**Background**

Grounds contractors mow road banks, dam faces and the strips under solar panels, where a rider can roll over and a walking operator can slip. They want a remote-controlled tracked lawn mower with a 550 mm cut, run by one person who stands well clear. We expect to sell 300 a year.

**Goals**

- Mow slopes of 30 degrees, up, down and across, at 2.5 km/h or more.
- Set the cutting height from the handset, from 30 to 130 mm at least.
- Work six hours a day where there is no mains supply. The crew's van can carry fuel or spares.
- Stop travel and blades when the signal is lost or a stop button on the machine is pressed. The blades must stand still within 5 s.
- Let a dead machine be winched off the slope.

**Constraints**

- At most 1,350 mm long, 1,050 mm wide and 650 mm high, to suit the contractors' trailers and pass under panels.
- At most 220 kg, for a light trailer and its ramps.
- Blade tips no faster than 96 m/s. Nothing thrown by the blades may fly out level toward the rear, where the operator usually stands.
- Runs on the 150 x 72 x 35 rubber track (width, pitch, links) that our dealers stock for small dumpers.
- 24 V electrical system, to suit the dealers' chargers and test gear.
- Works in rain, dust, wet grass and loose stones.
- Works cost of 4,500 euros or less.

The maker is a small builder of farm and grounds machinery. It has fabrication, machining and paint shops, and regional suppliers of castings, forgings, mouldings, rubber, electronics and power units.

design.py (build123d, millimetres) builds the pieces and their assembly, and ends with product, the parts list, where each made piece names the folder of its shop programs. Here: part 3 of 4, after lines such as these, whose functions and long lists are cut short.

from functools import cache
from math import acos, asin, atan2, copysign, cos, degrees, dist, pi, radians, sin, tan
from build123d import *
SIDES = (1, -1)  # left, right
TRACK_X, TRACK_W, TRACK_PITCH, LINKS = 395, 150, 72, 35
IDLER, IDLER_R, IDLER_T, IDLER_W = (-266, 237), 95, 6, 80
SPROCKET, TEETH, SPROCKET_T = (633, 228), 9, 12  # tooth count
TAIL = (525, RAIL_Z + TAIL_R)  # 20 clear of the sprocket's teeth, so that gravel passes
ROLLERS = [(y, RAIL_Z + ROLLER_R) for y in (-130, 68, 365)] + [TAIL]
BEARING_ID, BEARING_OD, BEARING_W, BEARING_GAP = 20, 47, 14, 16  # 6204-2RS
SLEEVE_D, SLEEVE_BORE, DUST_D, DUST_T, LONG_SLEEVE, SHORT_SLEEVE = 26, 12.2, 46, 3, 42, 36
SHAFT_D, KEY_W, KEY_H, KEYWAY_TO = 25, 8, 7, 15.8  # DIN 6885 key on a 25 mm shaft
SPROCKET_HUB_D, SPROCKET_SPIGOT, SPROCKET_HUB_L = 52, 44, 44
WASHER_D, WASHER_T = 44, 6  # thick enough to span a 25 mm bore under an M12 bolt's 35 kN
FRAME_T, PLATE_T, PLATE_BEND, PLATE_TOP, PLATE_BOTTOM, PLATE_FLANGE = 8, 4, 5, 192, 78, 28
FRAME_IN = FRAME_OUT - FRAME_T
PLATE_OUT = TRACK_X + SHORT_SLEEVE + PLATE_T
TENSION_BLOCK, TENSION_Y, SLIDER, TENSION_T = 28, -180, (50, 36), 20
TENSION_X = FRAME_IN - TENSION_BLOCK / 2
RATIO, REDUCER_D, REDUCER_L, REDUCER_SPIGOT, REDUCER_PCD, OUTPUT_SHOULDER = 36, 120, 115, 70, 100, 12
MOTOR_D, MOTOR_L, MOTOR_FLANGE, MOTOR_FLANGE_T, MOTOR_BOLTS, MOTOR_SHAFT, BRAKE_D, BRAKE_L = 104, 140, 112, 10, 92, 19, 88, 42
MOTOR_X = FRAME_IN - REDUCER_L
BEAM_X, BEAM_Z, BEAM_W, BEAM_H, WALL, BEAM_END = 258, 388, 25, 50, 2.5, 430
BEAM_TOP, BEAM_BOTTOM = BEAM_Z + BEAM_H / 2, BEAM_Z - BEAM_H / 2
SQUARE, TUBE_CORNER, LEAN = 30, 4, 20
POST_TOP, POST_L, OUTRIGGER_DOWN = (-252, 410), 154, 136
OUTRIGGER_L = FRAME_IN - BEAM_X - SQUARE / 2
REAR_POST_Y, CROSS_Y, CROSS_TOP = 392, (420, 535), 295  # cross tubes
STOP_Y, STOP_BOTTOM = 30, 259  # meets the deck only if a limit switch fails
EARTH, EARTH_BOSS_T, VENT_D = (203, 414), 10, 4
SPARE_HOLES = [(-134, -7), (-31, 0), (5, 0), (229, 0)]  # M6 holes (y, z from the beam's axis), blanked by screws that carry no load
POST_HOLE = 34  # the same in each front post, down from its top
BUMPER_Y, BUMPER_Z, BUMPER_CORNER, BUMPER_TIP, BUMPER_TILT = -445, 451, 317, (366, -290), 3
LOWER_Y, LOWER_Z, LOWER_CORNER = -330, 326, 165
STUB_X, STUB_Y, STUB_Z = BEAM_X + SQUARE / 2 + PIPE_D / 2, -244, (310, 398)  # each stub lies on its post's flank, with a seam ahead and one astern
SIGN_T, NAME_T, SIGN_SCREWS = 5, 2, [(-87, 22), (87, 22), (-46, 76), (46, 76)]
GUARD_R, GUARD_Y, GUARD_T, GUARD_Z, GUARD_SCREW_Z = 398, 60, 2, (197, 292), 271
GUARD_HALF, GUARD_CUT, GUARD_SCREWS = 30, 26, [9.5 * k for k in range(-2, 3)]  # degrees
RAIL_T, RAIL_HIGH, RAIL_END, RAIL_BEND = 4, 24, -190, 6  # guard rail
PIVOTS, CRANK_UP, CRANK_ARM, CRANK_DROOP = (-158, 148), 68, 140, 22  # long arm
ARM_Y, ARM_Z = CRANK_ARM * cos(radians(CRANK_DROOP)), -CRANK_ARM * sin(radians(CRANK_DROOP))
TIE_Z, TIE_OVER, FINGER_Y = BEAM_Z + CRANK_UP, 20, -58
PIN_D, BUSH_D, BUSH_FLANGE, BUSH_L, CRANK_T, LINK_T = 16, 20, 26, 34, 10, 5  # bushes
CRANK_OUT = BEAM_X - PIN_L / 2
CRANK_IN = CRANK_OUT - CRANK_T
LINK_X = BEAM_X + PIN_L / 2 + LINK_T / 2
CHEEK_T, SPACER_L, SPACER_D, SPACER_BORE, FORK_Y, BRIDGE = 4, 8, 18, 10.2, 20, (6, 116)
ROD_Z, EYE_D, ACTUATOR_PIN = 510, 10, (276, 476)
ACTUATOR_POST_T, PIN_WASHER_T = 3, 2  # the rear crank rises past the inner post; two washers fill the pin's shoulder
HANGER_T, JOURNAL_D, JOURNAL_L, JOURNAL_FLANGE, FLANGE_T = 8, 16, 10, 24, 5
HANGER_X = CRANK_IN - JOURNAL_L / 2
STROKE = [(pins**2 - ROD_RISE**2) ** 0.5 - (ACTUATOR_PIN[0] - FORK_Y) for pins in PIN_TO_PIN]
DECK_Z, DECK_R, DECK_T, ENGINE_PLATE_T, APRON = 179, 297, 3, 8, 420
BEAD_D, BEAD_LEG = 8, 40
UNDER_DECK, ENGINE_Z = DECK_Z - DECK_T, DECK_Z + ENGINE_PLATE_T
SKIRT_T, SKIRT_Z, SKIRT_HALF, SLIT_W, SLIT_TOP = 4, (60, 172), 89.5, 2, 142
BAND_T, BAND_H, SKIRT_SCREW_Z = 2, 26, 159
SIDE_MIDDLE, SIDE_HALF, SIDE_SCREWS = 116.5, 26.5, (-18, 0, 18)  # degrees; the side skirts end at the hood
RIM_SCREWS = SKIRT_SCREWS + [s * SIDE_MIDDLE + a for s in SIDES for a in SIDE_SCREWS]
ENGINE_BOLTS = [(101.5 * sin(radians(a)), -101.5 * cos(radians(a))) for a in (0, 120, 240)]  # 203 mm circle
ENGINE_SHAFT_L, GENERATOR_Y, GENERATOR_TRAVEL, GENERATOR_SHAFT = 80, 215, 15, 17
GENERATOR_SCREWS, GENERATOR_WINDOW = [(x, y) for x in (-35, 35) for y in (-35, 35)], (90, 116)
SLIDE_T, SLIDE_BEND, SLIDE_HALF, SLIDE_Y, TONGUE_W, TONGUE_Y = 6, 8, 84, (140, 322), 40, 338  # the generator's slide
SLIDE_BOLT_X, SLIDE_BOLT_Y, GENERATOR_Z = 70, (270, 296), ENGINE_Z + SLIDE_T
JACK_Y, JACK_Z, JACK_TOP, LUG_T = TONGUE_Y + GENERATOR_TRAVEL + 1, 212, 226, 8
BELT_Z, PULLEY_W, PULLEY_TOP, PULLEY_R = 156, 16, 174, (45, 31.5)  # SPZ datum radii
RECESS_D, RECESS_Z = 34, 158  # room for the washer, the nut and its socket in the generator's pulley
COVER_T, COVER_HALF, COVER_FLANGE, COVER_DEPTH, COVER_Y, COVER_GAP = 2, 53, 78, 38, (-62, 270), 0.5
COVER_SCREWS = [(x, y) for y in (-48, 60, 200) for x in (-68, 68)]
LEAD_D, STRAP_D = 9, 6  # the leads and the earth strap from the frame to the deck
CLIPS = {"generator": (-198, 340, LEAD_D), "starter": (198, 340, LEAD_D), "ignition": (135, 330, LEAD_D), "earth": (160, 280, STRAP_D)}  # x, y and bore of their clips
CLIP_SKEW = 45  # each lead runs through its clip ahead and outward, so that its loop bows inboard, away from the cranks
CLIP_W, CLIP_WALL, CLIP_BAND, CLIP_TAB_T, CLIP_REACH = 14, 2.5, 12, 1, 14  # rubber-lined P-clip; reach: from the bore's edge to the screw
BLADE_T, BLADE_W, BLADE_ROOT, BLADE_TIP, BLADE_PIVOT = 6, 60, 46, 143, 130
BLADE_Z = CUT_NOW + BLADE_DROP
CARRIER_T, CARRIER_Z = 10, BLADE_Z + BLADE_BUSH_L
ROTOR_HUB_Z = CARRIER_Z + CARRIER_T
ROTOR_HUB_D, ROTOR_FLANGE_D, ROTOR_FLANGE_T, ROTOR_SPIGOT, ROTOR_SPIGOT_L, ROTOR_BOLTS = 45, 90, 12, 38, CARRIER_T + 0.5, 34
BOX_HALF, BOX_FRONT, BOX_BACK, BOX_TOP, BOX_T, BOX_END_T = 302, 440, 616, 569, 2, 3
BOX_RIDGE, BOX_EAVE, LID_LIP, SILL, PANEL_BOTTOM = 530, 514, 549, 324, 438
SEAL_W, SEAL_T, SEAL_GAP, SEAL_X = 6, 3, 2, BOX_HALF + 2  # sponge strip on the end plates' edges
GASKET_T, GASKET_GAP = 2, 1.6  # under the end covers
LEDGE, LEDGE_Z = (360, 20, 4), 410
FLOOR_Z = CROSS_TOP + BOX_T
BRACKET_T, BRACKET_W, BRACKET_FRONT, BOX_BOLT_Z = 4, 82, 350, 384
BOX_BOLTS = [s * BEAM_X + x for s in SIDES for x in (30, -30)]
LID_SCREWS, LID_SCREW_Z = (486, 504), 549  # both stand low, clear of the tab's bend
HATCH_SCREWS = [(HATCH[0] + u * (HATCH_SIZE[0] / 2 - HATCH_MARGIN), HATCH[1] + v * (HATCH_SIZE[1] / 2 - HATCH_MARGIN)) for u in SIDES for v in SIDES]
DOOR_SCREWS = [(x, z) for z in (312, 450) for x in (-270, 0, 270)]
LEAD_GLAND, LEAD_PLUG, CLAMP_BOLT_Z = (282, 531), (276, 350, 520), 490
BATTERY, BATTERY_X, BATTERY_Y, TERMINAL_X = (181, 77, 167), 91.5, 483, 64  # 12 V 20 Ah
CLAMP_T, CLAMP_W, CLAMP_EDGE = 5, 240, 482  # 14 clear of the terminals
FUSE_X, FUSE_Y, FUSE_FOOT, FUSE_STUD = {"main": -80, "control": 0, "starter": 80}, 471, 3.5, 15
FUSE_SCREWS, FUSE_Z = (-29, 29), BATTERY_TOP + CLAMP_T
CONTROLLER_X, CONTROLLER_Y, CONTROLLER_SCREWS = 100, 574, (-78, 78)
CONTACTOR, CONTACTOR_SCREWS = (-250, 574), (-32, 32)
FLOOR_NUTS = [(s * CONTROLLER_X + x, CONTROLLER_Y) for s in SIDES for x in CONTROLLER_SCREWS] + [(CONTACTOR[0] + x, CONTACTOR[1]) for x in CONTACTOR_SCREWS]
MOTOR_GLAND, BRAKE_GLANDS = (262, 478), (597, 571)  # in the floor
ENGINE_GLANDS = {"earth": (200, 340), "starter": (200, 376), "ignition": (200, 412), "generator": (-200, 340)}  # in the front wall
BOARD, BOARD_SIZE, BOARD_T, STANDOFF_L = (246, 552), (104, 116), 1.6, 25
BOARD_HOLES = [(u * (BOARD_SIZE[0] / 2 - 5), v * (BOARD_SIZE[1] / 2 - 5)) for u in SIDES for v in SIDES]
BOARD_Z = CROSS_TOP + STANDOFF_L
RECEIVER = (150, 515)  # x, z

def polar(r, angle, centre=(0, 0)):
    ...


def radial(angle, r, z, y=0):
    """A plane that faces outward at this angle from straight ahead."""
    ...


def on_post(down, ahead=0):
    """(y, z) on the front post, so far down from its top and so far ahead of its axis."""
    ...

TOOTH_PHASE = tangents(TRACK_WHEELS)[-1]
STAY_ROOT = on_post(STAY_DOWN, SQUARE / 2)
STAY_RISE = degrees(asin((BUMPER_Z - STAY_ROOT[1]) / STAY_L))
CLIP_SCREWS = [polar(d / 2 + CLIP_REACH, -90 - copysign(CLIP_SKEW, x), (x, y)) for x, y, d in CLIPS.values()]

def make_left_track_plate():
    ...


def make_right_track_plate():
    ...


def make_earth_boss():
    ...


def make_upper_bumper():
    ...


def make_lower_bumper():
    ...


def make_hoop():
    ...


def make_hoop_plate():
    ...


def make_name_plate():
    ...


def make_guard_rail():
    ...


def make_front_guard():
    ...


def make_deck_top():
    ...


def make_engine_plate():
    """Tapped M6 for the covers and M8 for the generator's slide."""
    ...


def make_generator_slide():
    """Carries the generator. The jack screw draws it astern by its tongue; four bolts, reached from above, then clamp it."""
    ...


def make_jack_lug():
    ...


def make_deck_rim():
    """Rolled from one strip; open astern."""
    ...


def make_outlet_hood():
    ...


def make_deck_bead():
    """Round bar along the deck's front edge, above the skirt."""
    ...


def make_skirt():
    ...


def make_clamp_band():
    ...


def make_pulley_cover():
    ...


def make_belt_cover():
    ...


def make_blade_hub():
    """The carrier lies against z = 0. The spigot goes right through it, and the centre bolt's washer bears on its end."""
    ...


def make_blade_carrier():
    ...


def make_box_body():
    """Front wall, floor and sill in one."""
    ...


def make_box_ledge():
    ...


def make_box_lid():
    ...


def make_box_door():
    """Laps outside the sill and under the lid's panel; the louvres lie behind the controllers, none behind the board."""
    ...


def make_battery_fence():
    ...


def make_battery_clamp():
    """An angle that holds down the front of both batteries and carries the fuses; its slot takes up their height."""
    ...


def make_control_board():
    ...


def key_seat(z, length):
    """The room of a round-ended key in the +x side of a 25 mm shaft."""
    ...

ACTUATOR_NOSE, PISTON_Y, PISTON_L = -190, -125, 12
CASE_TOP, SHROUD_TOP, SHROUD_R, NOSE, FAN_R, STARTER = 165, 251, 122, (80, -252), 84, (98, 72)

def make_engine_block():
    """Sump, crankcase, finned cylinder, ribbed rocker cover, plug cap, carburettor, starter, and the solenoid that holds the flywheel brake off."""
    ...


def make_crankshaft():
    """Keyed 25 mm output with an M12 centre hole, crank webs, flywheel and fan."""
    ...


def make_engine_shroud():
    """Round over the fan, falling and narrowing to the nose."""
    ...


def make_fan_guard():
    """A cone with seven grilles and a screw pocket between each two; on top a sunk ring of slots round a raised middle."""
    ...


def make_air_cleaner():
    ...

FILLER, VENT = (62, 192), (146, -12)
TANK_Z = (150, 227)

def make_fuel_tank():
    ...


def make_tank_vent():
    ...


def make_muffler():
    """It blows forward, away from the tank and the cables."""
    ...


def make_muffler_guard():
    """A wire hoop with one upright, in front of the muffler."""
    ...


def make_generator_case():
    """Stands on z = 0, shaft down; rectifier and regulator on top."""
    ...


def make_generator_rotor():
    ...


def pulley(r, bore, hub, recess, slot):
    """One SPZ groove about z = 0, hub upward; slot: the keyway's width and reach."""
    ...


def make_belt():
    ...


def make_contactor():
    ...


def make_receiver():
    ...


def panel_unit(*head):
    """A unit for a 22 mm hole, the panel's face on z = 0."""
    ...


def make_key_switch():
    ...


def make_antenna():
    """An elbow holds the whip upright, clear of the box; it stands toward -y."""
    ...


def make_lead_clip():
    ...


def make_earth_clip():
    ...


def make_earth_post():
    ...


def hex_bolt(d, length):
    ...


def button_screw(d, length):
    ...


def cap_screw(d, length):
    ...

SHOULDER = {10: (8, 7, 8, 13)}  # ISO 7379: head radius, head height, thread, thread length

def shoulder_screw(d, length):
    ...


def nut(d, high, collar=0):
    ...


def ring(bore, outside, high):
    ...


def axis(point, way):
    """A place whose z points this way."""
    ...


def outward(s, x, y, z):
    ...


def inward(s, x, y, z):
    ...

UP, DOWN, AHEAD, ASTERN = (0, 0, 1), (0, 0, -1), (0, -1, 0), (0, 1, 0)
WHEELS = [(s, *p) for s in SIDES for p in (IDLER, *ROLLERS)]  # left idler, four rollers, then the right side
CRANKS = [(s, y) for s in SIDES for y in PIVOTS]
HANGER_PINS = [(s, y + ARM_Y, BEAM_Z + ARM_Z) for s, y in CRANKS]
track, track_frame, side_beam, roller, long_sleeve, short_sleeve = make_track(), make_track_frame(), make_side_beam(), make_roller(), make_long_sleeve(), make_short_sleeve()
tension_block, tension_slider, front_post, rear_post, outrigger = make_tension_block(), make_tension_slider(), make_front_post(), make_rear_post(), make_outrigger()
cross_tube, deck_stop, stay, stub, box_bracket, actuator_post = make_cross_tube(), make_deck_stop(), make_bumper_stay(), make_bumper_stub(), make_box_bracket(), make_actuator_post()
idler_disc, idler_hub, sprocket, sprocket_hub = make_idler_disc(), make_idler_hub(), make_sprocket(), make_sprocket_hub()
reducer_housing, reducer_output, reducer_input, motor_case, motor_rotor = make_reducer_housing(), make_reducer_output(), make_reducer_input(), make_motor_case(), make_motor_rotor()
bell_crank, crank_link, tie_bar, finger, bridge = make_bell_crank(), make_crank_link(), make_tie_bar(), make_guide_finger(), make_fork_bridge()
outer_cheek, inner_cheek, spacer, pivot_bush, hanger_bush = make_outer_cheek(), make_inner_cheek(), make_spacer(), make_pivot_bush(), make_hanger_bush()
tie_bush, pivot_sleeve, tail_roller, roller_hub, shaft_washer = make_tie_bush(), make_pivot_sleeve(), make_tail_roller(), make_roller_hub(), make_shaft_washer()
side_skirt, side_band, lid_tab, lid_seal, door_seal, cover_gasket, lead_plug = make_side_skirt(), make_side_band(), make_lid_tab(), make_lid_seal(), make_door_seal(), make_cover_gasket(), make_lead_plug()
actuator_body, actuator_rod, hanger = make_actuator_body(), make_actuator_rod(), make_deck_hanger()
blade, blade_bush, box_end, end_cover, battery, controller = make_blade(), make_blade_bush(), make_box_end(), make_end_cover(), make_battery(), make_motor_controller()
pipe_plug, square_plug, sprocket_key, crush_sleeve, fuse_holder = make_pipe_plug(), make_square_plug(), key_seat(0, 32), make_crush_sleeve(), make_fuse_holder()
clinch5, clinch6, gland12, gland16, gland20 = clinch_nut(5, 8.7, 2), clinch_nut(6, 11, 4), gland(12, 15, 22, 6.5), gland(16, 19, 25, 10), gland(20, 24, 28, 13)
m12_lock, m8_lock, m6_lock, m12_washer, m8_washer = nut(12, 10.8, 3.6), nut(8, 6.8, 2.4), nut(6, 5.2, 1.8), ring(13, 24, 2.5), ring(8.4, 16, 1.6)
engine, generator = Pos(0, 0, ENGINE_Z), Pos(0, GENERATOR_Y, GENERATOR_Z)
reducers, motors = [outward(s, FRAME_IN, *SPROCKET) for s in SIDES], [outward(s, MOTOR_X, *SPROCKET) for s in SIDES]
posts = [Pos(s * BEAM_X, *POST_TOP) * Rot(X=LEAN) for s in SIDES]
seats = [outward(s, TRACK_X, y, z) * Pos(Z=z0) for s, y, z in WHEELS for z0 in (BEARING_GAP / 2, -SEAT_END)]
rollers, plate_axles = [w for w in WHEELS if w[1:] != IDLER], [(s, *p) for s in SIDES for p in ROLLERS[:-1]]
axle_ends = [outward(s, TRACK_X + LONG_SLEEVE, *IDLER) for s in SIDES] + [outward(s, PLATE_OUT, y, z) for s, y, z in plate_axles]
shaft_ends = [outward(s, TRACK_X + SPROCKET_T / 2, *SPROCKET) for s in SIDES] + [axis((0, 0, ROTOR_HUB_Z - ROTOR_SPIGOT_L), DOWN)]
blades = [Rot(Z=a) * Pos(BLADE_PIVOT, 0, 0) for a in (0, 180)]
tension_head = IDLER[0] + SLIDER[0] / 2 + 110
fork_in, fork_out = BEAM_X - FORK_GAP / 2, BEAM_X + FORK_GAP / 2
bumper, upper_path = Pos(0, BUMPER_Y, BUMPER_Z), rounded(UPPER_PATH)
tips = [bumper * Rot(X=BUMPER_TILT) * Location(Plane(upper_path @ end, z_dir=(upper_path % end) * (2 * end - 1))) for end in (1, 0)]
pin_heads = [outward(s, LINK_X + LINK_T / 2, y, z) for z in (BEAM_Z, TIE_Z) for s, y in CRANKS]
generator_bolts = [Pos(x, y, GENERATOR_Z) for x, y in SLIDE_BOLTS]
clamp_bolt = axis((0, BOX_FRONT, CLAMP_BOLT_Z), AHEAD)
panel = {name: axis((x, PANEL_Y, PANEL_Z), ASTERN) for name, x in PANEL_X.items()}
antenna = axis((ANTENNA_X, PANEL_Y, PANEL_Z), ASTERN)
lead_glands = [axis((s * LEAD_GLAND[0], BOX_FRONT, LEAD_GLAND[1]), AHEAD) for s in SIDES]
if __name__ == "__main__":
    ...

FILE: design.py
    motor_glands = [axis((s * MOTOR_GLAND[0], MOTOR_GLAND[1], CROSS_TOP), DOWN) for s in SIDES]
    brake_glands = [axis((0, y, CROSS_TOP), DOWN) for y in BRAKE_GLANDS]
    door_screws = [axis((x, BOX_BACK + (BOX_T if z < SILL else 2 * BOX_T), z), ASTERN) for x, z in DOOR_SCREWS]
    cover_x = BOX_HALF + BOX_END_T + GASKET_GAP
    power_glands = [axis((x, BOX_FRONT, z), AHEAD) for x, z in ENGINE_GLANDS.values()]
    lead_clip, clips = make_lead_clip(), {name: Pos(x, y, DECK_Z) * Rot(Z=-copysign(CLIP_SKEW, x)) for name, (x, y, _) in CLIPS.items()}
    behind = Pos(Z=-BOX_T) * Rot(X=180)  # the other face of the box's sheet

    assembly = Compound(children=[
        *[Pos(s * (FRAME_IN + FRAME_T / 2), 0, 0) * track_frame for s in SIDES],  # Track frame
        Pos(PLATE_OUT, 0, 0) * make_left_track_plate(),  # Left track plate-1
        Pos(-PLATE_OUT, 0, 0) * make_right_track_plate(),  # Right track plate-1
        *[Pos(s * TENSION_X, TENSION_Y, IDLER[1]) * tension_block for s in SIDES],  # Tension block
        *[Pos(0, y, CROSS_TOP - BEAM_W / 2) * cross_tube for y in CROSS_Y],  # Cross tube
        *[Pos(s * (FRAME_IN - OUTRIGGER_L / 2), *on_post(OUTRIGGER_DOWN)) * Rot(X=LEAN) * outrigger for s in SIDES],  # Outrigger
        *[place * front_post for place in posts],  # Front post
        *[Pos(s * BEAM_X, REAR_POST_Y, BEAM_BOTTOM) * Rot(X=LEAN) * rear_post for s in SIDES],  # Rear post
        *[Pos(s * BEAM_X, 0, BEAM_Z) * side_beam for s in SIDES],  # Side beam
        *[Pos(s * BEAM_X, STOP_Y, STOP_BOTTOM) * deck_stop for s in SIDES],  # Deck stop
        *[Pos(s * (BEAM_X + u * (BEAM_W + ACTUATOR_POST_T) / 2), 0, 0) * actuator_post for s in SIDES for u in SIDES],  # Actuator post
        *[Pos(s * BEAM_X, 0, 0) * box_bracket for s in SIDES],  # Box bracket
        *[Pos(s * BEAM_X, *STAY_ROOT) * Rot(X=-STAY_RISE) * stay for s in SIDES],  # Bumper stay
        *[Pos(s * STUB_X, STUB_Y, STUB_Z[0]) * stub for s in SIDES],  # Bumper stub
        bumper * Rot(X=BUMPER_TILT) * make_upper_bumper(),  # Upper bumper-1
        Pos(0, LOWER_Y, LOWER_Z) * make_lower_bumper(),  # Lower bumper-1
        bumper * Rot(X=90) * make_hoop(),  # Hoop-1
        bumper * Pos(Y=SIGN_T / 2) * make_hoop_plate(),  # Hoop plate-1
        bumper * Pos(Y=-SIGN_T / 2) * make_name_plate(),  # Name plate-1
        *[bumper * axis((x, -SIGN_T / 2 - NAME_T, z), AHEAD) * button_screw(5, 8) for x, z in SIGN_SCREWS],  # Name plate screw
        Pos(0, GUARD_Y, GUARD_SCREW_Z) * make_guard_rail(),  # Guard rail-1
        Pos(0, GUARD_Y, 0) * make_front_guard(),  # Front guard-1
        *[Location(radial(a, GUARD_R + GUARD_T, GUARD_SCREW_Z, GUARD_Y)) * button_screw(6, 16) for a in GUARD_SCREWS],  # Guard screw
        *[Location(radial(a, GUARD_R - RAIL_T - 0.04, GUARD_SCREW_Z, GUARD_Y)) * Rot(X=180) * m6_lock for a in GUARD_SCREWS],  # Guard nut
        *[outward(s, BEAM_X + BEAM_W / 2, y, BEAM_Z + z) * button_screw(6, 8) for s in SIDES for y, z in SPARE_HOLES],  # Beam screw
        *[inward(s, BEAM_X - SQUARE / 2, *on_post(POST_HOLE)) * hex_bolt(6, 8) for s in SIDES],  # Post screw
        *[place * pipe_plug for place in tips],  # Pipe plug
        *[axis((s * STUB_X, STUB_Y, z), way) * pipe_plug for z, way in zip(STUB_Z, (DOWN, UP)) for s in SIDES],  # Pipe plug
        Pos(*EARTH, CROSS_TOP) * make_earth_boss(),  # Earth boss-1
        Pos(*EARTH, CROSS_TOP + EARTH_BOSS_T) * make_earth_post(),  # Earth post-1
        *[place * square_plug for place in posts],  # Square plug
        *[axis((s * BEAM_X, y, TIE_Z), way) * square_plug for s in SIDES for y, way in ((PIVOTS[0] - TIE_OVER, AHEAD), (PIVOTS[1] + TIE_OVER, ASTERN))],  # Square plug

        *[Pos(s * TRACK_X, 0, 0) * track for s in SIDES],  # Track
        *[outward(s, TRACK_X, *IDLER) * idler_hub for s in SIDES],  # Idler hub
        *[outward(s, TRACK_X + x, *IDLER) * idler_disc for s in SIDES for x in (IDLER_W / 2 - IDLER_T, -IDLER_W / 2)],  # Idler disc
        *[outward(s, TRACK_X, y, z) * roller for s, y, z in plate_axles],  # Roller
        *[outward(s, TRACK_X, *TAIL) * tail_roller for s in SIDES],  # Tail roller
        *[outward(s, TRACK_X, y, z) * roller_hub for s, y, z in rollers],  # Roller hub
        *[place * ring(BEARING_ID, 28.6, BEARING_W) for place in seats],  # Bearing inner ring
        *[place * ring(29.2, BEARING_OD, BEARING_W) for place in seats],  # Bearing outer ring
        *[inward(s, TRACK_X, y, z) * long_sleeve for s, y, z in WHEELS],  # Long sleeve
        *[outward(s, TRACK_X, *IDLER) * long_sleeve for s in SIDES],  # Long sleeve
        *[outward(s, TRACK_X, y, z) * short_sleeve for s, y, z in rollers],  # Short sleeve
        *[Pos(s * (FRAME_IN - TENSION_T / 2), *IDLER) * tension_slider for s in SIDES],  # Tension slider
        *[inward(s, FRAME_IN - TENSION_T, *IDLER) * hex_bolt(12, 130) for s in SIDES],  # Idler bolt
        *[inward(s, FRAME_IN, y, z) * hex_bolt(12, 110) for s, y, z in plate_axles],  # Roller bolt
        *[outward(s, TRACK_X + SHORT_SLEEVE, *TAIL) * cap_screw(12, 110) for s in SIDES],  # Tail roller screw
        *[place * m12_washer for place in axle_ends + [inward(s, FRAME_IN, *TAIL) for s in SIDES]],  # Axle washer
        *[place * Pos(Z=2.5) * m12_lock for place in axle_ends + [inward(s, FRAME_IN, *TAIL) for s in SIDES]],  # Axle nut
        *[axis((s * TENSION_X, tension_head, IDLER[1]), ASTERN) * Rot(Z=30) * hex_bolt(12, 110) for s in SIDES],  # Tension screw
        *[axis((s * TENSION_X, TENSION_Y + TENSION_T / 2, IDLER[1]), ASTERN) * Rot(Z=30) * nut(12, 6) for s in SIDES],  # Tension nut

        *[place * reducer_housing for place in reducers],  # Reducer housing
        *[place * reducer_output for place in reducers],  # Reducer output
        *[place * reducer_input for place in reducers],  # Reducer input
        *[place * motor_case for place in motors],  # Motor case
        *[place * motor_rotor for place in motors],  # Motor rotor
        *[place * spot * Pos(Z=-MOTOR_FLANGE_T) * Rot(X=180) * cap_screw(6, 20) for place in motors for spot in GridLocations(MOTOR_BOLTS, MOTOR_BOLTS, 2, 2)],  # Motor screw
        *[place * spot * Pos(Z=FRAME_T) * cap_screw(8, 20) for place in reducers for spot in PolarLocations(REDUCER_PCD / 2, 4, 45)],  # Reducer screw
        *[place * Pos(Z=OUTPUT_SHOULDER + 21) * sprocket_key for place in reducers],  # Sprocket key
        *[place * sprocket_hub for place in shaft_ends[:2]],  # Sprocket hub
        *[Pos(s * TRACK_X, *SPROCKET) * Rot(X=TOOTH_PHASE) * sprocket for s in SIDES],  # Sprocket
        *[place * shaft_washer for place in shaft_ends],  # Shaft washer
        *[place * Pos(Z=WASHER_T) * hex_bolt(12, 30) for place in shaft_ends[:2]],  # Sprocket bolt

        *[outward(s, BEAM_X, y, BEAM_Z) * pivot_bush for s, y in CRANKS],  # Pivot bush
        *[outward(s, BEAM_X, y, TIE_Z) * tie_bush for s, y in CRANKS],  # Tie bush
        *[outward(s, BEAM_X, y, z) * pivot_sleeve for z in (BEAM_Z, TIE_Z) for s, y in CRANKS],  # Pivot sleeve
        *[Pos(s * (CRANK_OUT - CRANK_T / 2), y, BEAM_Z) * bell_crank for s, y in CRANKS],  # Bell crank
        *[Pos(s * LINK_X, y, BEAM_Z) * crank_link for s, y in CRANKS],  # Crank link
        *[place * button_screw(10, 60) for place in pin_heads[:4]],  # Pivot screw
        *[place * button_screw(10, 60) for place in pin_heads[4::2]],  # Front tie screw
        *[place * button_screw(10, 60) for place in pin_heads[5::2]],  # Rear tie screw
        *[inward(s, CRANK_IN, y, z) * nut(10, 5) for z in (BEAM_Z, TIE_Z) for s, y in CRANKS],  # Jam nut
        *[Pos(s * BEAM_X, 0, TIE_Z) * tie_bar for s in SIDES],  # Tie bar
        *[Pos(s * (BEAM_X + (SQUARE + CHEEK_T) / 2), FINGER_Y, TIE_Z) * finger for s in SIDES],  # Guide finger
        *[Pos(s * BEAM_X, BRIDGE[0], TIE_Z + SQUARE / 2) * bridge for s in SIDES],  # Fork bridge

        *[Pos(s * (fork_out + CHEEK_T / 2), 0, TIE_Z) * outer_cheek for s in SIDES],  # Outer cheek
        *[Pos(s * (fork_in - CHEEK_T / 2), 0, TIE_Z) * inner_cheek for s in SIDES],  # Inner cheek
        *[outward(s, x, FORK_Y, ROD_Z) * spacer for s in SIDES for x in (fork_out - SPACER_L, fork_in)],  # Spacer
        *[outward(s, BEAM_X, FORK_Y, TIE_Z) * crush_sleeve for s in SIDES],  # Crush sleeve
        *[outward(s, fork_out + CHEEK_T, FORK_Y, TIE_Z) * hex_bolt(8, 65) for s in SIDES],  # Fork bolt
        *[outward(s, fork_in + 50, FORK_Y, ROD_Z) * shoulder_screw(EYE_D, 50) for s in SIDES],  # Rod pin
        *[inward(s, fork_in - CHEEK_T, FORK_Y, z) * m8_lock for z in (TIE_Z, ROD_Z) for s in SIDES],  # Fork nut
        *[Pos(s * BEAM_X, *ACTUATOR_PIN) * actuator_body for s in SIDES],  # Actuator body
        *[Pos(s * BEAM_X, *ACTUATOR_PIN) * actuator_rod for s in SIDES],  # Actuator rod
        *[outward(s, BEAM_X + BEAM_W / 2 + ACTUATOR_POST_T, *ACTUATOR_PIN) * shoulder_screw(EYE_D, 35) for s in SIDES],  # Actuator pin
        *[inward(s, BEAM_X - BEAM_W / 2 - ACTUATOR_POST_T - k * PIN_WASHER_T, *ACTUATOR_PIN) * ring(10.5, 20, PIN_WASHER_T) for k in (0, 1) for s in SIDES],  # Pin washer
        *[inward(s, BEAM_X - BEAM_W / 2 - ACTUATOR_POST_T - 2 * PIN_WASHER_T, *ACTUATOR_PIN) * m8_lock for s in SIDES],  # Pin nut
        *[inward(s, CRANK_IN, y, z) * hanger_bush for s, y, z in HANGER_PINS],  # Hanger bush
        *[inward(s, CRANK_IN - JOURNAL_L - FLANGE_T, y, z) * hex_bolt(10, 25) for s, y, z in HANGER_PINS],  # Hanger bolt

        Pos(Z=UNDER_DECK) * make_deck_top(),  # Deck top-1
        make_deck_rim(),  # Deck rim-1
        make_outlet_hood(),  # Outlet hood-1
        Pos(Z=SKIRT_Z[1] + BEAD_D / 2) * make_deck_bead(),  # Deck bead-1
        Pos(Z=DECK_Z) * make_engine_plate(),  # Engine plate-1
        Pos(Y=JACK_Y) * make_jack_lug(),  # Jack lug-1
        *[Pos(X=s * HANGER_X) * hanger for s in SIDES],  # Deck hanger
        make_skirt(),  # Skirt-1
        *[Rot(Z=s * SIDE_MIDDLE) * side_skirt for s in SIDES],  # Side skirt
        make_clamp_band(),  # Clamp band-1
        *[Rot(Z=s * SIDE_MIDDLE) * side_band for s in SIDES],  # Side band
        *[Location(radial(a, DECK_R + SKIRT_T + BAND_T, SKIRT_SCREW_Z)) * button_screw(6, 20) for a in RIM_SCREWS],  # Skirt screw
        *[Location(radial(a, DECK_R - DECK_T - 0.05, SKIRT_SCREW_Z)) * Rot(X=180) * m6_lock for a in RIM_SCREWS],  # Skirt nut
        *[axis((x, y, UNDER_DECK), DOWN) * clinch5 for x, y in CLIP_SCREWS],  # Clip nut
        *[clips[name] * lead_clip for name in ("generator", "starter", "ignition")],  # Lead clip
        clips["earth"] * make_earth_clip(),  # Earth clip-1
        *[Pos(x, y, DECK_Z + CLIP_TAB_T) * button_screw(5, 8) for x, y in CLIP_SCREWS],  # Thread-locked clip screw
        engine * make_engine_block(),  # Engine block-1
        engine * make_crankshaft(),  # Crankshaft-1
        engine * make_engine_shroud(),  # Engine shroud-1
        engine * Pos(Z=SHROUD_TOP) * make_fan_guard(),  # Fan guard-1
        engine * make_air_cleaner(),  # Air cleaner-1
        engine * make_fuel_tank(),  # Fuel tank-1
        engine * Pos(*VENT, TANK_Z[1]) * make_tank_vent(),  # Tank vent-1
        engine * make_muffler(),  # Muffler-1
        engine * make_muffler_guard(),  # Muffler guard-1
        generator * make_generator_case(),  # Generator case-1
        generator * make_generator_rotor(),  # Generator rotor-1
        Pos(Z=ENGINE_Z) * make_generator_slide(),  # Generator slide-1
        *[axis((x, GENERATOR_Y + y, ENGINE_Z), DOWN) * hex_bolt(8, 20) for x, y in GENERATOR_SCREWS],  # Generator screw
        axis((0, JACK_Y + LUG_T, JACK_Z), ASTERN) * hex_bolt(8, 50),  # Jack screw-1
        axis((0, TONGUE_Y - SLIDE_T, JACK_Z), AHEAD) * nut(8, 4),  # Jack nut-1
        *[axis((x, y, UNDER_DECK), DOWN) * hex_bolt(8, 25) for x, y in ENGINE_BOLTS],  # Engine bolt
        *[place * m8_washer for place in generator_bolts],  # Generator washer
        *[place * Pos(Z=1.6) * hex_bolt(8, 16) for place in generator_bolts],  # Generator bolt
        Pos(Z=PULLEY_TOP - 32) * key_seat(0, 56),  # Engine key-1
        Pos(Z=BELT_Z) * pulley(PULLEY_R[0], SHAFT_D / 2, 22, 0, (KEY_W, KEYWAY_TO)),  # Engine pulley-1
        Pos(0, GENERATOR_Y, BELT_Z) * pulley(PULLEY_R[1], GENERATOR_SHAFT / 2, 15, RECESS_D, (5, 10.8)),  # Generator pulley-1
        axis((0, GENERATOR_Y, RECESS_Z), DOWN) * ring(13, 30, 6),  # Pulley washer-1
        axis((0, GENERATOR_Y, RECESS_Z - 6), DOWN) * nut(12, 6),  # Pulley nut-1
        Pos(Z=BELT_Z) * make_belt(),  # Belt-1
        Pos(Z=UNDER_DECK) * make_pulley_cover(),  # Pulley cover-1
        Pos(Z=UNDER_DECK) * make_belt_cover(),  # Belt cover-1
        *[axis((x, y, UNDER_DECK - COVER_T), DOWN) * button_screw(6, 12) for x, y in COVER_SCREWS],  # Cover screw
        Pos(Z=ROTOR_HUB_Z) * make_blade_hub(),  # Blade hub-1
        Pos(Z=CARRIER_Z) * make_blade_carrier(),  # Blade carrier-1
        shaft_ends[2] * Pos(Z=WASHER_T) * hex_bolt(12, 40),  # Centre bolt-1
        *[axis((s * ROTOR_BOLTS, 0, CARRIER_Z), DOWN) * Rot(Z=30) * hex_bolt(10, 20) for s in SIDES],  # Carrier bolt
        *[place * Pos(Z=BLADE_Z + 0.25) * blade for place in blades],  # Blade
        *[place * axis((0, 0, CARRIER_Z), DOWN) * blade_bush for place in blades],  # Blade bush
        *[place * axis((0, 0, BLADE_Z - FLANGE_T), DOWN) * hex_bolt(12, 45) for place in blades],  # Blade bolt
        *[place * Pos(Z=ROTOR_HUB_Z) * shaft_washer for place in blades],  # Blade washer
        *[place * Pos(Z=ROTOR_HUB_Z + WASHER_T) * m12_lock for place in blades],  # Blade nut

        make_box_body(),  # Box body-1
        Pos(0, BOX_FRONT, LEDGE_Z) * make_box_ledge(),  # Box ledge-1
        *[Pos(X=s * (BOX_HALF + BOX_END_T / 2)) * box_end for s in SIDES],  # Box end
        Pos(Z=FLOOR_Z) * make_battery_fence(),  # Battery fence-1
        make_box_lid(),  # Box lid-1
        *[Pos(s * BOX_HALF, sum(LID_SCREWS) / 2, BOX_TOP - BOX_T) * Rot(Z=90 - 90 * s) * lid_tab for s in SIDES],  # Lid tab
        *[Pos(X=s * SEAL_X) * lid_seal for s in SIDES],  # Lid seal
        Pos(Y=BOX_BACK) * make_box_door(),  # Box door-1
        *[Pos(s * SEAL_X, BOX_BACK, SILL) * door_seal for s in SIDES],  # Door seal
        *[Pos(X=s * (cover_x - GASKET_T / 2)) * cover_gasket for s in SIDES],  # Cover gasket
        *[Pos(X=s * (cover_x + BOX_T / 2)) * end_cover for s in SIDES],  # End cover
        *[inward(s, BOX_HALF, y, z) * clinch5 for s in SIDES for y, z in HATCH_SCREWS],  # End cover nut
        *[outward(s, cover_x + BOX_T, y, z) * button_screw(5, 10) for s in SIDES for y, z in HATCH_SCREWS],  # End cover screw
        *[axis((x, BOX_FRONT + BOX_T, BOX_BOLT_Z), ASTERN) * hex_bolt(8, 16) for x in BOX_BOLTS],  # Box bolt
        *[axis((x, BOX_FRONT - BRACKET_T, BOX_BOLT_Z), AHEAD) * m8_lock for x in BOX_BOLTS],  # Box nut
        *[place * Pos(Z=-2 * BOX_T) * Rot(X=180) * clinch5 for place in door_screws],  # Door nut
        *[place * button_screw(5, 8) for place in door_screws],  # Door screw
        *[inward(s, BOX_HALF - BOX_T, y, LID_SCREW_Z) * clinch6 for s in SIDES for y in LID_SCREWS],  # Lid nut
        *[outward(s, BOX_HALF + BOX_END_T, LID_SCREWS[0], LID_SCREW_Z) * hex_bolt(6, 12) for s in SIDES],  # Lid screw
        *[outward(s, BOX_HALF + BOX_END_T, LID_SCREWS[1], LID_SCREW_Z) * button_screw(6, 12) for s in SIDES],  # Rear lid screw
        *[axis((x, y, CROSS_TOP), DOWN) * clinch5 for x, y in FLOOR_NUTS],  # Floor nut
        *[Pos(x, y, FLOOR_Z + 3) * button_screw(5, 8) for x, y in FLOOR_NUTS],  # Floor screw
        *[Pos(s * BATTERY_X, BATTERY_Y, FLOOR_Z) * battery for s in SIDES],  # Battery
        make_battery_clamp(),  # Battery clamp-1
        clamp_bolt * m8_washer,  # Clamp washer-1
        clamp_bolt * Pos(Z=1.6) * hex_bolt(8, 20),  # Clamp bolt-1
        clamp_bolt * behind * Pos(Z=CLAMP_T) * m8_lock,  # Clamp nut-1
        Pos(FUSE_X["main"], FUSE_Y, FUSE_Z) * fuse_holder,  # Main fuse-1
        Pos(FUSE_X["control"], FUSE_Y, FUSE_Z) * fuse_holder,  # Control fuse-1
        Pos(FUSE_X["starter"], FUSE_Y, FUSE_Z) * fuse_holder,  # Starter fuse-1
        *[Pos(x + u, FUSE_Y, FUSE_Z + FUSE_FOOT) * button_screw(4, 8) for x in FUSE_X.values() for u in FUSE_SCREWS],  # Fuse screw
        *[Pos(s * CONTROLLER_X, CONTROLLER_Y, FLOOR_Z) * controller for s in SIDES],  # Motor controller
        Pos(*CONTACTOR, FLOOR_Z) * make_contactor(),  # Contactor-1
        *[Pos(BOARD[0] + u, BOARD[1] + v, CROSS_TOP) * ring(3, 4.2, STANDOFF_L) for u, v in BOARD_HOLES],  # Standoff
        Pos(*BOARD, BOARD_Z) * make_control_board(),  # Control board-1
        *[Pos(BOARD[0] + u, BOARD[1] + v, BOARD_Z + BOARD_T) * button_screw(3, 6) for u, v in BOARD_HOLES],  # Board screw
        axis((RECEIVER[0], BOX_FRONT + BOX_T, RECEIVER[1]), ASTERN) * make_receiver(),  # Receiver-1
        panel["stop"] * panel_unit((15, 0), (15, 10), (10, 12), (10, 20), (20, 20), (20, 30, 6), (0, 33)),  # Stop button-1
        panel["reset"] * panel_unit((15, 0), (15, 10, 1), (11, 10), (11, 8), (0, 8)),  # Reset button-1
        panel["key"] * make_key_switch(),  # Key switch-1
        panel["meter"] * panel_unit((15, 0), (15, 12, 2), (0, 12)),  # Voltmeter-1
        panel["charge"] * panel_unit((15, 0), (15, 4), (14, 4), (14, 14, 3), (0, 14)),  # Charge socket-1
        *[place * behind * nut(22, 6) for place in panel.values()],  # Panel nut
        antenna * make_antenna(),  # Antenna-1
        antenna * behind * nut(6, 3.2),  # Antenna nut-1
        *[place * gland12 for place in lead_glands + brake_glands],  # Lead gland
        *[place * behind * nut(12, 6) for place in lead_glands + brake_glands],  # Lead gland nut
        *[axis((s * LEAD_PLUG[0], *LEAD_PLUG[1:]), AHEAD) * lead_plug for s in SIDES],  # Lead plug
        *[place * gland20 for place in motor_glands],  # Motor gland
        *[place * behind * nut(20, 6) for place in motor_glands],  # Motor gland nut
        *[place * gland16 for place in power_glands],  # Power gland
        *[place * behind * nut(16, 5) for place in power_glands],  # Power gland nut
    ])

    def c(name, *numbers):
        """Names of copies."""
        return [f"{name}-{n}" for n in numbers]

    def every(name, count):
        return c(name, *range(1, count + 1))

    def made(name, material, finish):
        return {name: {"folder": name.lower().replace(" ", "_"), "material": material, "finish": finish}}

    def thread(male, d, pitch, z0, z1, x=0, y=0):
        return {"male": male, "d": d, "pitch": pitch, "from": [x, y, z0], "to": [x, y, z1]}

    def unit(name, finish, material, grams, *threads):
        return {"bought": name, "finish": finish, "material": material, "grams": grams, **({"threads": list(threads)} if threads else {})}

    def shoulder(d, length, grams):
        size, tail = SHOULDER[d][2:]
        return unit(f"shoulder screw ISO 7379 {d} x {length} M{size}", ZINC, "steel", grams, thread(True, size, {8: 1.25, 10: 1.5}[size], -length, -length - tail))

    def put(names, way, travel=60):
        return {"put": [names] if isinstance(names, str) else names, "from": list(way), "travel": travel}

    def sided(name, way, travel=60, each=1, first=1):
        """Steps for the left copies, then for the right ones; a way toward +x is outward."""
        return [put(c(name, *range(first + k * each, first + (k + 1) * each)), (s * way[0], way[1], way[2]), travel) for k, s in enumerate(SIDES)]

    def hinge(name, on, at, way=(1, 0, 0), **more):
        return {"name": name, "type": "hinge", "on": on, "moves": name, "at": list(at), "axis": list(way), **more}

    BLACK, PLASTIC, SILVER, ZINC = "#26272a paint", "#2e3034 plastic", "#c9cbd0 paint", "zinc steel"
    S235, S355, DC01, BRIGHT = "mild steel S235", "structural steel S355", "steel DC01", "free-cutting steel 11SMnPb30"
    OUT, IN, NAMES = (1, 0, 0), (-1, 0, 0), ("left", "right")
    ENGINE = "petrol engine (four-stroke motor) 224 cc, 4.5 kW at 3000 rpm, vertical 25 mm shaft, 24 V starter, 6 N m spring flywheel brake held off by a 24 V solenoid"
    REDUCER = f"planetary reducer {RATIO}:1, 180 N m, sealed, 25 mm keyed output"
    MOTOR = "brushless motor 24 V 650 W 3000 rpm with Hall sensors and 6 N m spring brake with hand release"
    ACTUATOR = "linear actuator 24 V 3 A, 1500 N, 68 mm stroke, self-locking, with limit switches"
    BEARING = "ball bearing 6204-2RS, sealed"
    GENERATOR = "permanent-magnet generator 28 V 1.6 kW with rectifier and constant-voltage regulator"
    ENGINE_PARTS = ["Engine block-1", "Engine shroud-1", "Fan guard-1", "Air cleaner-1", "Fuel tank-1", "Tank vent-1", "Muffler-1", "Muffler guard-1"]
    output_end, crank_end = OUTPUT_SHOULDER + SPROCKET_HUB_L - 2, -ENGINE_SHAFT_L
    pulley_foot = RECESS_Z - GENERATOR_Z

    pieces = {}
    for material, finish, names in (
        (S355, BLACK, ["Track frame", "Sprocket", "Sprocket hub", "Bell crank", "Crank link"]),
        (S355, ZINC, ["Blade carrier", "Shaft washer", "Roller hub"]),
        (S235, BLACK, ["Left track plate", "Right track plate", "Tension block", "Tension slider", "Cross tube", "Outrigger", "Front post", "Rear post", "Side beam", "Deck stop", "Actuator post",
                       "Box bracket", "Earth boss", "Bumper stay", "Bumper stub", "Upper bumper", "Lower bumper", "Hoop", "Hoop plate", "Guard rail", "Idler hub", "Idler disc", "Tie bar", "Guide finger",
                       "Fork bridge", "Outer cheek", "Inner cheek", "Deck top", "Deck rim", "Engine plate", "Deck hanger", "Box end", "Battery clamp",
                       "Crush sleeve", "Outlet hood", "Deck bead", "Generator slide", "Jack lug", "Box ledge"]),
        (DC01, BLACK, ["Name plate", "Front guard", "Clamp band", "Side band", "Pulley cover", "Belt cover", "Box body", "Battery fence", "Box lid", "Lid tab", "Box door", "End cover"]),
        (BRIGHT, ZINC, ["Long sleeve", "Short sleeve", "Spacer", "Pivot sleeve"]),
        ("steel C45", ZINC, ["Blade hub"]),
        ("steel C45", BLACK, ["Blade"]),
        ("alloy steel 42CrMo4", ZINC, ["Blade bush"]),
        ("phosphor bronze", "bronze", ["Pivot bush", "Tie bush", "Hanger bush"]),
        ("PA6-GF30", "black plastic", ["Roller", "Tail roller"]),
        ("rubber EPDM", "#2b2b2c rubber", ["Skirt", "Side skirt", "Cover gasket"]),
        ("FR4", "green", ["Control board"]),
    ):
        for name in names:
            pieces |= made(name, material, finish)
    pieces["Blade washer"] = pieces["Shaft washer"]
    pieces["Tension block"]["threads"] = [{"male": False, "d": 12, "pitch": 1.75, "from": [0, -TENSION_T / 2, 0], "to": [0, TENSION_T / 2, 0]}]
    pieces |= {name: {"bought": size, "finish": ZINC} for name, size in {
        "Name plate screw": "ISO7380 M5x8", "Guard screw": "ISO7380 M6x16", "Beam screw": "ISO7380 M6x8", "Guard nut": "ISO7040 M6", "Skirt nut": "ISO7040 M6",
        "Idler bolt": "ISO4017 M12x130", "Roller bolt": "ISO4017 M12x110", "Axle washer": "ISO7089 M12", "Axle nut": "ISO7040 M12", "Tension screw": "ISO4017 M12x110", "Tension nut": "ISO4035 M12",
        "Motor screw": "ISO4762 M6x20", "Reducer screw": "ISO4762 M8x20", "Sprocket bolt": "ISO4017 M12x30", "Jam nut": "ISO4035 M10", "Fork bolt": "ISO4017 M8x65", "Fork nut": "ISO7040 M8",
        "Pin washer": "ISO7089 M10", "Pin nut": "ISO7040 M8", "Hanger bolt": "ISO4017 M10x25", "Skirt screw": "ISO7380 M6x20", "Engine bolt": "ISO4017 M8x25", "Generator washer": "ISO7089 M8",
        "Generator bolt": "ISO4017 M8x16", "Pulley nut": "ISO4035 M12", "Cover screw": "ISO7380 M6x12", "Centre bolt": "ISO4017 M12x40", "Carrier bolt": "ISO4017 M10x20", "Blade bolt": "ISO4017 M12x45",
        "Blade nut": "ISO7040 M12", "End cover screw": "ISO7380 M5x10", "End cover nut": "CLINCH M5", "Box bolt": "ISO4017 M8x16", "Door nut": "CLINCH M5", "Door screw": "ISO7380 M5x8", "Lid nut": "CLINCH M6",
        "Lid screw": "ISO4017 M6x12", "Floor nut": "CLINCH M5", "Floor screw": "ISO7380 M5x8", "Clamp washer": "ISO7089 M8", "Clamp bolt": "ISO4017 M8x20", "Clamp nut": "ISO7040 M8",
        "Fuse screw": "ISO7380 M4x8", "Standoff": "STANDOFF M3x25", "Board screw": "ISO7380 M3x6", "Antenna nut": "ISO4035 M6x0.75", "Lead gland nut": "ISO4035 M12x1.5",
        "Front tie screw": "ISO7380 M10x60", "Rear tie screw": "ISO7380 M10x60", "Generator screw": "ISO4017 M8x20", "Jack screw": "ISO4017 M8x50", "Jack nut": "ISO4035 M8", "Post screw": "ISO4017 M6x8",
        "Clip nut": "CLINCH M5", "Thread-locked clip screw": "ISO7380 M5x8",
    }.items()}
    pieces |= {
        "Bearing inner ring": unit(BEARING, "steel", "steel", 42), "Bearing outer ring": unit(BEARING, "steel", "steel", 64),
        "Earth post": unit("brass earth post M8 with clamp cap", "brass", "brass", 80, thread(True, 8, 1.25, 0, -9)),
        "Lead gland": {"bought": "GLAND M12", "finish": "nickel"},
        "Box nut": {"bought": "ISO7040 M8", "finish": "blackened steel"},
        "Pivot screw": {"bought": "ISO7380 M10x60", "finish": "yellow zinc steel"},
        "Rear lid screw": {"bought": "ISO7380 M6x12", "finish": "blackened steel"},
        "Tail roller screw": {"bought": "ISO4762 M12x110", "finish": "blackened steel"},
        "Track": unit(f"rubber track {TRACK_W} x {TRACK_PITCH} x {LINKS}, endless belt with steel cords and forged steel links", "#333436 rubber", "rubber NR", 11500),
        "Pipe plug": unit("ribbed plug for 25 x 2 tube", PLASTIC, "TPE", 3),
        "Square plug": unit("ribbed plug for 30 x 30 tube", PLASTIC, "TPE", 4),
        "Reducer housing": unit(REDUCER, BLACK, "aluminium", 3100, *[thread(False, 8, 1.25, 0, -18, *polar(REDUCER_PCD / 2, 45 + 90 * k)) for k in range(4)],
                                *[thread(False, 6, 1, -REDUCER_L, 18 - REDUCER_L, u * MOTOR_BOLTS / 2, v * MOTOR_BOLTS / 2) for u in SIDES for v in SIDES]),
        "Reducer output": unit(REDUCER, "steel", "steel", 1500, thread(False, 12, 1.75, output_end, output_end - 30)),
        "Reducer input": unit(REDUCER, "steel", "steel", 400),
        "Motor case": unit(MOTOR, BLACK, "aluminium", 4100),
        "Motor rotor": unit(MOTOR, "steel", "steel", 1500),
        "Sprocket key": unit("parallel key DIN 6885 A 8 x 7 x 32", "steel", "steel", 13),
        "Engine key": unit("parallel key DIN 6885 A 8 x 7 x 56", "steel", "steel", 24),
        "Pulley washer": unit("thick washer DIN 7349 13 x 30 x 6", ZINC, "steel", 27),
        "Rod pin": shoulder(EYE_D, 50, 44), "Actuator pin": shoulder(EYE_D, 35, 35),
        "Actuator body": unit(ACTUATOR, SILVER, "aluminium", 950),
        "Actuator rod": unit(ACTUATOR, "aluminium", "aluminium", 200),
        "Engine block": unit(ENGINE, "aluminium", "aluminium", 8600, *[thread(False, 8, 1.25, 0, 20, x, y) for x, y in ENGINE_BOLTS]),
        "Crankshaft": unit(ENGINE, "blackened steel", "steel", 4500, thread(False, 12, 1.75, crank_end, crank_end + 34)),
        "Engine shroud": unit(ENGINE, PLASTIC, "PP", 900), "Fan guard": unit(ENGINE, PLASTIC, "PP", 250), "Air cleaner": unit(ENGINE, PLASTIC, "PP", 400),
        "Fuel tank": unit(ENGINE, PLASTIC, "HDPE", 800), "Tank vent": unit(ENGINE, "brass", "brass", 50),
        "Muffler": unit(ENGINE, BLACK, "steel", 1100), "Muffler guard": unit(ENGINE, "yellow zinc steel", "steel", 60),
        "Generator case": unit(GENERATOR, BLACK, "aluminium", 3400, *[thread(False, 8, 1.25, 0, 18, x, y) for x, y in GENERATOR_SCREWS]),
        "Generator rotor": unit(GENERATOR, "steel", "steel", 1900, thread(True, 12, 1.75, pulley_foot + 1, pulley_foot - 15)),
        "Engine pulley": unit("V-belt pulley SPZ 90, bore 25 with keyway", "blackened steel", "cast iron", 750),
        "Generator pulley": unit("V-belt pulley SPZ 63, bore 17 with keyway", "blackened steel", "cast iron", 350),
        "Belt": unit("cogged V-belt XPZ 670", "black rubber", "rubber CR", 50),
        "Battery": unit("sealed AGM lead-acid battery 12 V 20 Ah", "#3a3c40 plastic", "ABS", 5900),
        "Main fuse": unit("covered MIDI fuse holder with 80 A fuse", PLASTIC, "PA6", 50),
        "Starter fuse": unit("covered MIDI fuse holder with 80 A fuse", PLASTIC, "PA6", 50),
        "Control fuse": unit("covered stud fuse holder with 15 A blade fuse", PLASTIC, "PA6", 40),
        "Motor controller": unit("brushless motor controller 24 V, 35 A rated, limit set to 61 A, with enable input", "aluminium", "aluminium", 550),
        "Contactor": unit("DC contactor 150 A, coil 24 V 0.3 A", PLASTIC, "PA6", 320),
        "Receiver": unit("2.4 GHz receiver, 10 channels, 5 V 30 mA, with fail-safe", PLASTIC, "ABS", 20),
        "Stop button": unit("emergency stop button 22 mm, 2 NC contacts, 24 V 10 A", "#c0281e plastic", "PA6", 60, thread(True, 22, 1, 0, -14)),
        "Reset button": unit("sealed push button 22 mm, 1 NO contact, 24 V 3 A", "#2456a4 plastic", "PA6", 30, thread(True, 22, 1, 0, -14)),
        "Charge socket": unit("charging socket 22 mm with cap, 2 poles, 24 V 15 A", PLASTIC, "PA6", 30, thread(True, 22, 1, 0, -14)),
        "Lead plug": unit("sealed in-line plug, 2 poles, 10 A", "nickel", "brass", 14),
        "Lead clip": unit(f"rubber-lined P-clip for {LEAD_D} mm cable, {CLIP_BAND} mm band, M5 hole", "black rubber", "steel", 5),
        "Earth clip": unit(f"rubber-lined P-clip for {STRAP_D} mm cable, {CLIP_BAND} mm band, M5 hole", "black rubber", "steel", 4),
        "Lid seal": unit("self-adhesive EPDM sponge seal strip 6 x 3, 240 long", "black rubber", "foam", 1),
        "Door seal": unit("self-adhesive EPDM sponge seal strip 6 x 3, 137 long", "black rubber", "foam", 1),
        "Key switch": unit("key switch 22 mm, 24 V 16 A", PLASTIC, "PA6", 60, thread(True, 22, 1, 0, -14)),
        "Voltmeter": unit("panel voltmeter 22 mm, 6 to 60 V", PLASTIC, "PC", 20, thread(True, 22, 1, 0, -14)),
        "Panel nut": unit("lock nut M22 x 1", PLASTIC, "PA6", 3, thread(False, 22, 1, 0, 6)),
        "Motor gland": unit("cable gland M20 x 1.5, 7 to 13 mm", PLASTIC, "PA6", 12, thread(True, 20, 1.5, 0, -8)),
        "Motor gland nut": unit("gland lock nut M20 x 1.5", PLASTIC, "PA6", 3, thread(False, 20, 1.5, 0, 6)),
        "Power gland": {"bought": "GLAND M16", "finish": PLASTIC},
        "Power gland nut": unit("gland lock nut M16 x 1.5", PLASTIC, "PA6", 2, thread(False, 16, 1.5, 0, 5)),
        "Antenna": unit("2.4 GHz half-wave elbow antenna with bulkhead mount", PLASTIC, "TPU", 20, thread(True, 6, 0.75, 0, -12)),
    }

    # The idlers' slots and the generator's are settings, clamped by their bolts, and no joints.
    tyres = [*c("Roller", 1, 2, 3), "Tail roller-1", *c("Roller", 4, 5, 6), "Tail roller-2"]  # on Roller hub-1 to 8
    bodies, joints, loops, couples, drives = {"frame": ["Track frame-1"]}, [], [], [], []
    for k, (s, side) in enumerate(zip(SIDES, NAMES), 1):
        bodies[f"{side} sprocket"] = [f"{name}-{k}" for name in ("Reducer output", "Sprocket key", "Sprocket hub", "Sprocket", "Shaft washer", "Sprocket bolt")]
        bodies[f"{side} motor"] = [f"Motor rotor-{k}", f"Reducer input-{k}"]
        bodies[f"{side} idler"] = [f"Idler hub-{k}", *c("Idler disc", 2 * k - 1, 2 * k), *c("Bearing outer ring", 10 * k - 9, 10 * k - 8)]
        joints += [hinge(f"{side} sprocket", "frame", (s * TRACK_X, *SPROCKET)), hinge(f"{side} motor", "frame", (s * MOTOR_X, *SPROCKET)), hinge(f"{side} idler", "frame", (s * TRACK_X, *IDLER))]
        couples += [{"follows": f"{side} motor", "drive": f"{side} sprocket", "ratio": RATIO, "between": [f"Reducer input-{k}", f"Reducer output-{k}"], "unit": True},
                    {"follows": f"{side} idler", "drive": f"{side} sprocket", "between": [f"Idler disc-{2 * k}", f"Sprocket-{k}"], "belt": f"Track-{k}"}]
        for n, place in enumerate(ROLLERS, 1):
            bodies[f"{side} roller {n}"] = [tyres[4 * k - 5 + n], f"Roller hub-{4 * k - 4 + n}", *c("Bearing outer ring", 10 * k - 9 + 2 * n, 10 * k - 8 + 2 * n)]
            joints.append(hinge(f"{side} roller {n}", "frame", (s * TRACK_X, *place)))
            couples.append({"follows": f"{side} roller {n}", "drive": f"{side} sprocket", "between": [tyres[4 * k - 5 + n], f"Sprocket-{k}"], "belt": f"Track-{k}"})
        for n, end, y in zip((2 * k - 1, 2 * k), ("front", "rear"), PIVOTS):
            bodies[f"{side} {end} crank"] = [*(f"{name}-{n}" for name in ("Bell crank", "Crank link", "Pivot screw", "Hanger bush", "Hanger bolt")), f"{end.title()} tie screw-{k}",
                                             *c("Jam nut", n, n + 4), *c("Pivot sleeve", n, n + 4)]
            joints.append(hinge(f"{side} {end} crank", "frame", (s * BEAM_X, y, BEAM_Z)))
            if n != 2:
                loops.append({"between": ["deck", f"{side} {end} crank"], "at": [s * HANGER_X, y + ARM_Y, BEAM_Z + ARM_Z], "axis": [1, 0, 0]})
        bodies[f"{side} tie bar"] = [*(f"{name}-{k}" for name in ("Tie bar", "Guide finger", "Fork bridge", "Outer cheek", "Inner cheek", "Crush sleeve", "Fork bolt", "Rod pin")), *c("Fork nut", k, k + 2),
                                     *c("Spacer", 2 * k - 1, 2 * k), *c("Tie bush", 2 * k - 1, 2 * k), *c("Square plug", 2 * k + 1, 2 * k + 2)]
        bodies[f"{side} actuator"], bodies[f"{side} rod"] = [f"Actuator body-{k}"], [f"Actuator rod-{k}"]
        joints += [hinge(f"{side} tie bar", f"{side} rear crank", (s * BEAM_X, PIVOTS[1], TIE_Z)), hinge(f"{side} actuator", "frame", (s * BEAM_X, *ACTUATOR_PIN)),
                   {"name": f"{side} lift", "type": "slide", "on": f"{side} actuator", "moves": f"{side} rod", "at": [s * BEAM_X, ACTUATOR_PIN[0] + ACTUATOR_NOSE, ROD_Z], "axis": list(AHEAD), "range": STROKE}]
        loops += [{"between": [f"{side} tie bar", f"{side} front crank"], "at": [s * BEAM_X, PIVOTS[0], TIE_Z], "axis": [1, 0, 0]},
                  {"between": [f"{side} rod", f"{side} tie bar"], "at": [s * BEAM_X, FORK_Y, ROD_Z], "axis": [1, 0, 0]}]
        # 2.07 N m at 32 A, through 36:1 at 92%: 68 N m, and 130 at the controller's 61 A. A slope of 35 degrees asks 64 N m and 30 A a side at 3.2 km/h.
        drives += [{"joint": f"{side} sprocket", "by": [f"Motor case-{k}", f"Motor rotor-{k}"], "rated": 68, "peak": 130, "speed": 500, "brake": True},
                   {"joint": f"{side} lift", "by": [f"Actuator body-{k}", f"Actuator rod-{k}"], "rated": 1500, "peak": 1500, "speed": 6, "brake": True}]
    bodies["deck"] = ["Deck top-1", "Deck rim-1", "Outlet hood-1", "Deck bead-1", "Engine plate-1", "Jack lug-1", "Skirt-1", "Clamp band-1", *ENGINE_PARTS, *every("Engine bolt", 3),
                      *(copy for name in ("Deck hanger", "Side skirt", "Side band") for copy in every(name, 2)), *every("Skirt screw", len(RIM_SCREWS)), *every("Skirt nut", len(RIM_SCREWS)),
                      "Generator case-1", "Generator slide-1", "Jack screw-1", "Jack nut-1", *(copy for name in ("Generator screw", "Generator washer", "Generator bolt") for copy in every(name, 4)),
                      "Belt-1", "Pulley cover-1", "Belt cover-1", *every("Cover screw", 6),
                      *every("Clip nut", 4), *every("Lead clip", 3), "Earth clip-1", *every("Thread-locked clip screw", 4)]
    bodies["rotor"] = ["Crankshaft-1", "Engine key-1", "Engine pulley-1", "Blade hub-1", "Blade carrier-1", "Shaft washer-3", "Centre bolt-1",
                       *(copy for name in ("Carrier bolt", "Blade bush", "Blade bolt", "Blade washer", "Blade nut") for copy in every(name, 2))]
    bodies["generator"] = ["Generator rotor-1", "Generator pulley-1", "Pulley washer-1", "Pulley nut-1"]
    bodies["blade 1"], bodies["blade 2"] = ["Blade-1"], ["Blade-2"]
    joints += [hinge("deck", "left rear crank", (HANGER_X, PIVOTS[1] + ARM_Y, BEAM_Z + ARM_Z)), hinge("rotor", "deck", (0, 0, ENGINE_Z), DOWN), hinge("generator", "deck", (0, GENERATOR_Y, GENERATOR_Z), DOWN),
               *[hinge(f"blade {k}", "rotor", (s * BLADE_PIVOT, 0, BLADE_Z + BLADE_T / 2), UP, slack=True) for k, s in enumerate(SIDES, 1)]]
    couples.append({"follows": "generator", "drive": "rotor", "between": ["Generator pulley-1", "Engine pulley-1"], "belt": "Belt-1"})
    # The flywheel brake's 6 N m and the engine's drag stop 0.06 kg m2 from 3000 rpm in 2.2 s.
    drives.append({"joint": "rotor", "by": ["Engine block-1", "Crankshaft-1"], "rated": 14, "peak": 15, "speed": 18000, "brake": True})

    # All welds are MIG fillets, made in jigs before the powder coat; the receiver and the seals sit on their own adhesive.
    # The idler and sprocket hubs are bored after welding, and the weldments coated before anything is pressed in; the order takes them finished
    # Each pressed bearing is also trapped between its hub's shoulder and a sleeve's collar.
    # Screws that run in tapped holes, the jam nuts and the pulley nut are set with medium threadlocker; the M10 pivot screws are class 10.9
    welds = [("Earth boss-1", "Cross tube-1"), ("Deck top-1", "Deck rim-1"), ("Deck top-1", "Engine plate-1"), ("Hoop-1", "Upper bumper-1"), ("Hoop plate-1", "Upper bumper-1"), ("Battery fence-1", "Box body-1")]
    welds += [("Outlet hood-1", "Deck top-1"), ("Outlet hood-1", "Deck rim-1"), ("Deck bead-1", "Deck rim-1"), ("Jack lug-1", "Deck top-1"), ("Box ledge-1", "Box body-1")]

    presses = [("Standoff-" + str(n), "Box body-1") for n in (1, 2, 3, 4)] + [(copy, "Box body-1") for copy in every("Floor nut", 6) + c("Door nut", 1, 2, 3)]
    presses += [(copy, "Box door-1") for copy in c("Door nut", 4, 5, 6)] + [(f"Lid nut-{n + 1}", f"Lid tab-{n // 2 + 1}") for n in range(4)]
    presses += [(f"End cover nut-{n + 1}", f"Box end-{n // 4 + 1}") for n in range(8)] + [(copy, "Deck top-1") for copy in every("Clip nut", 4)]
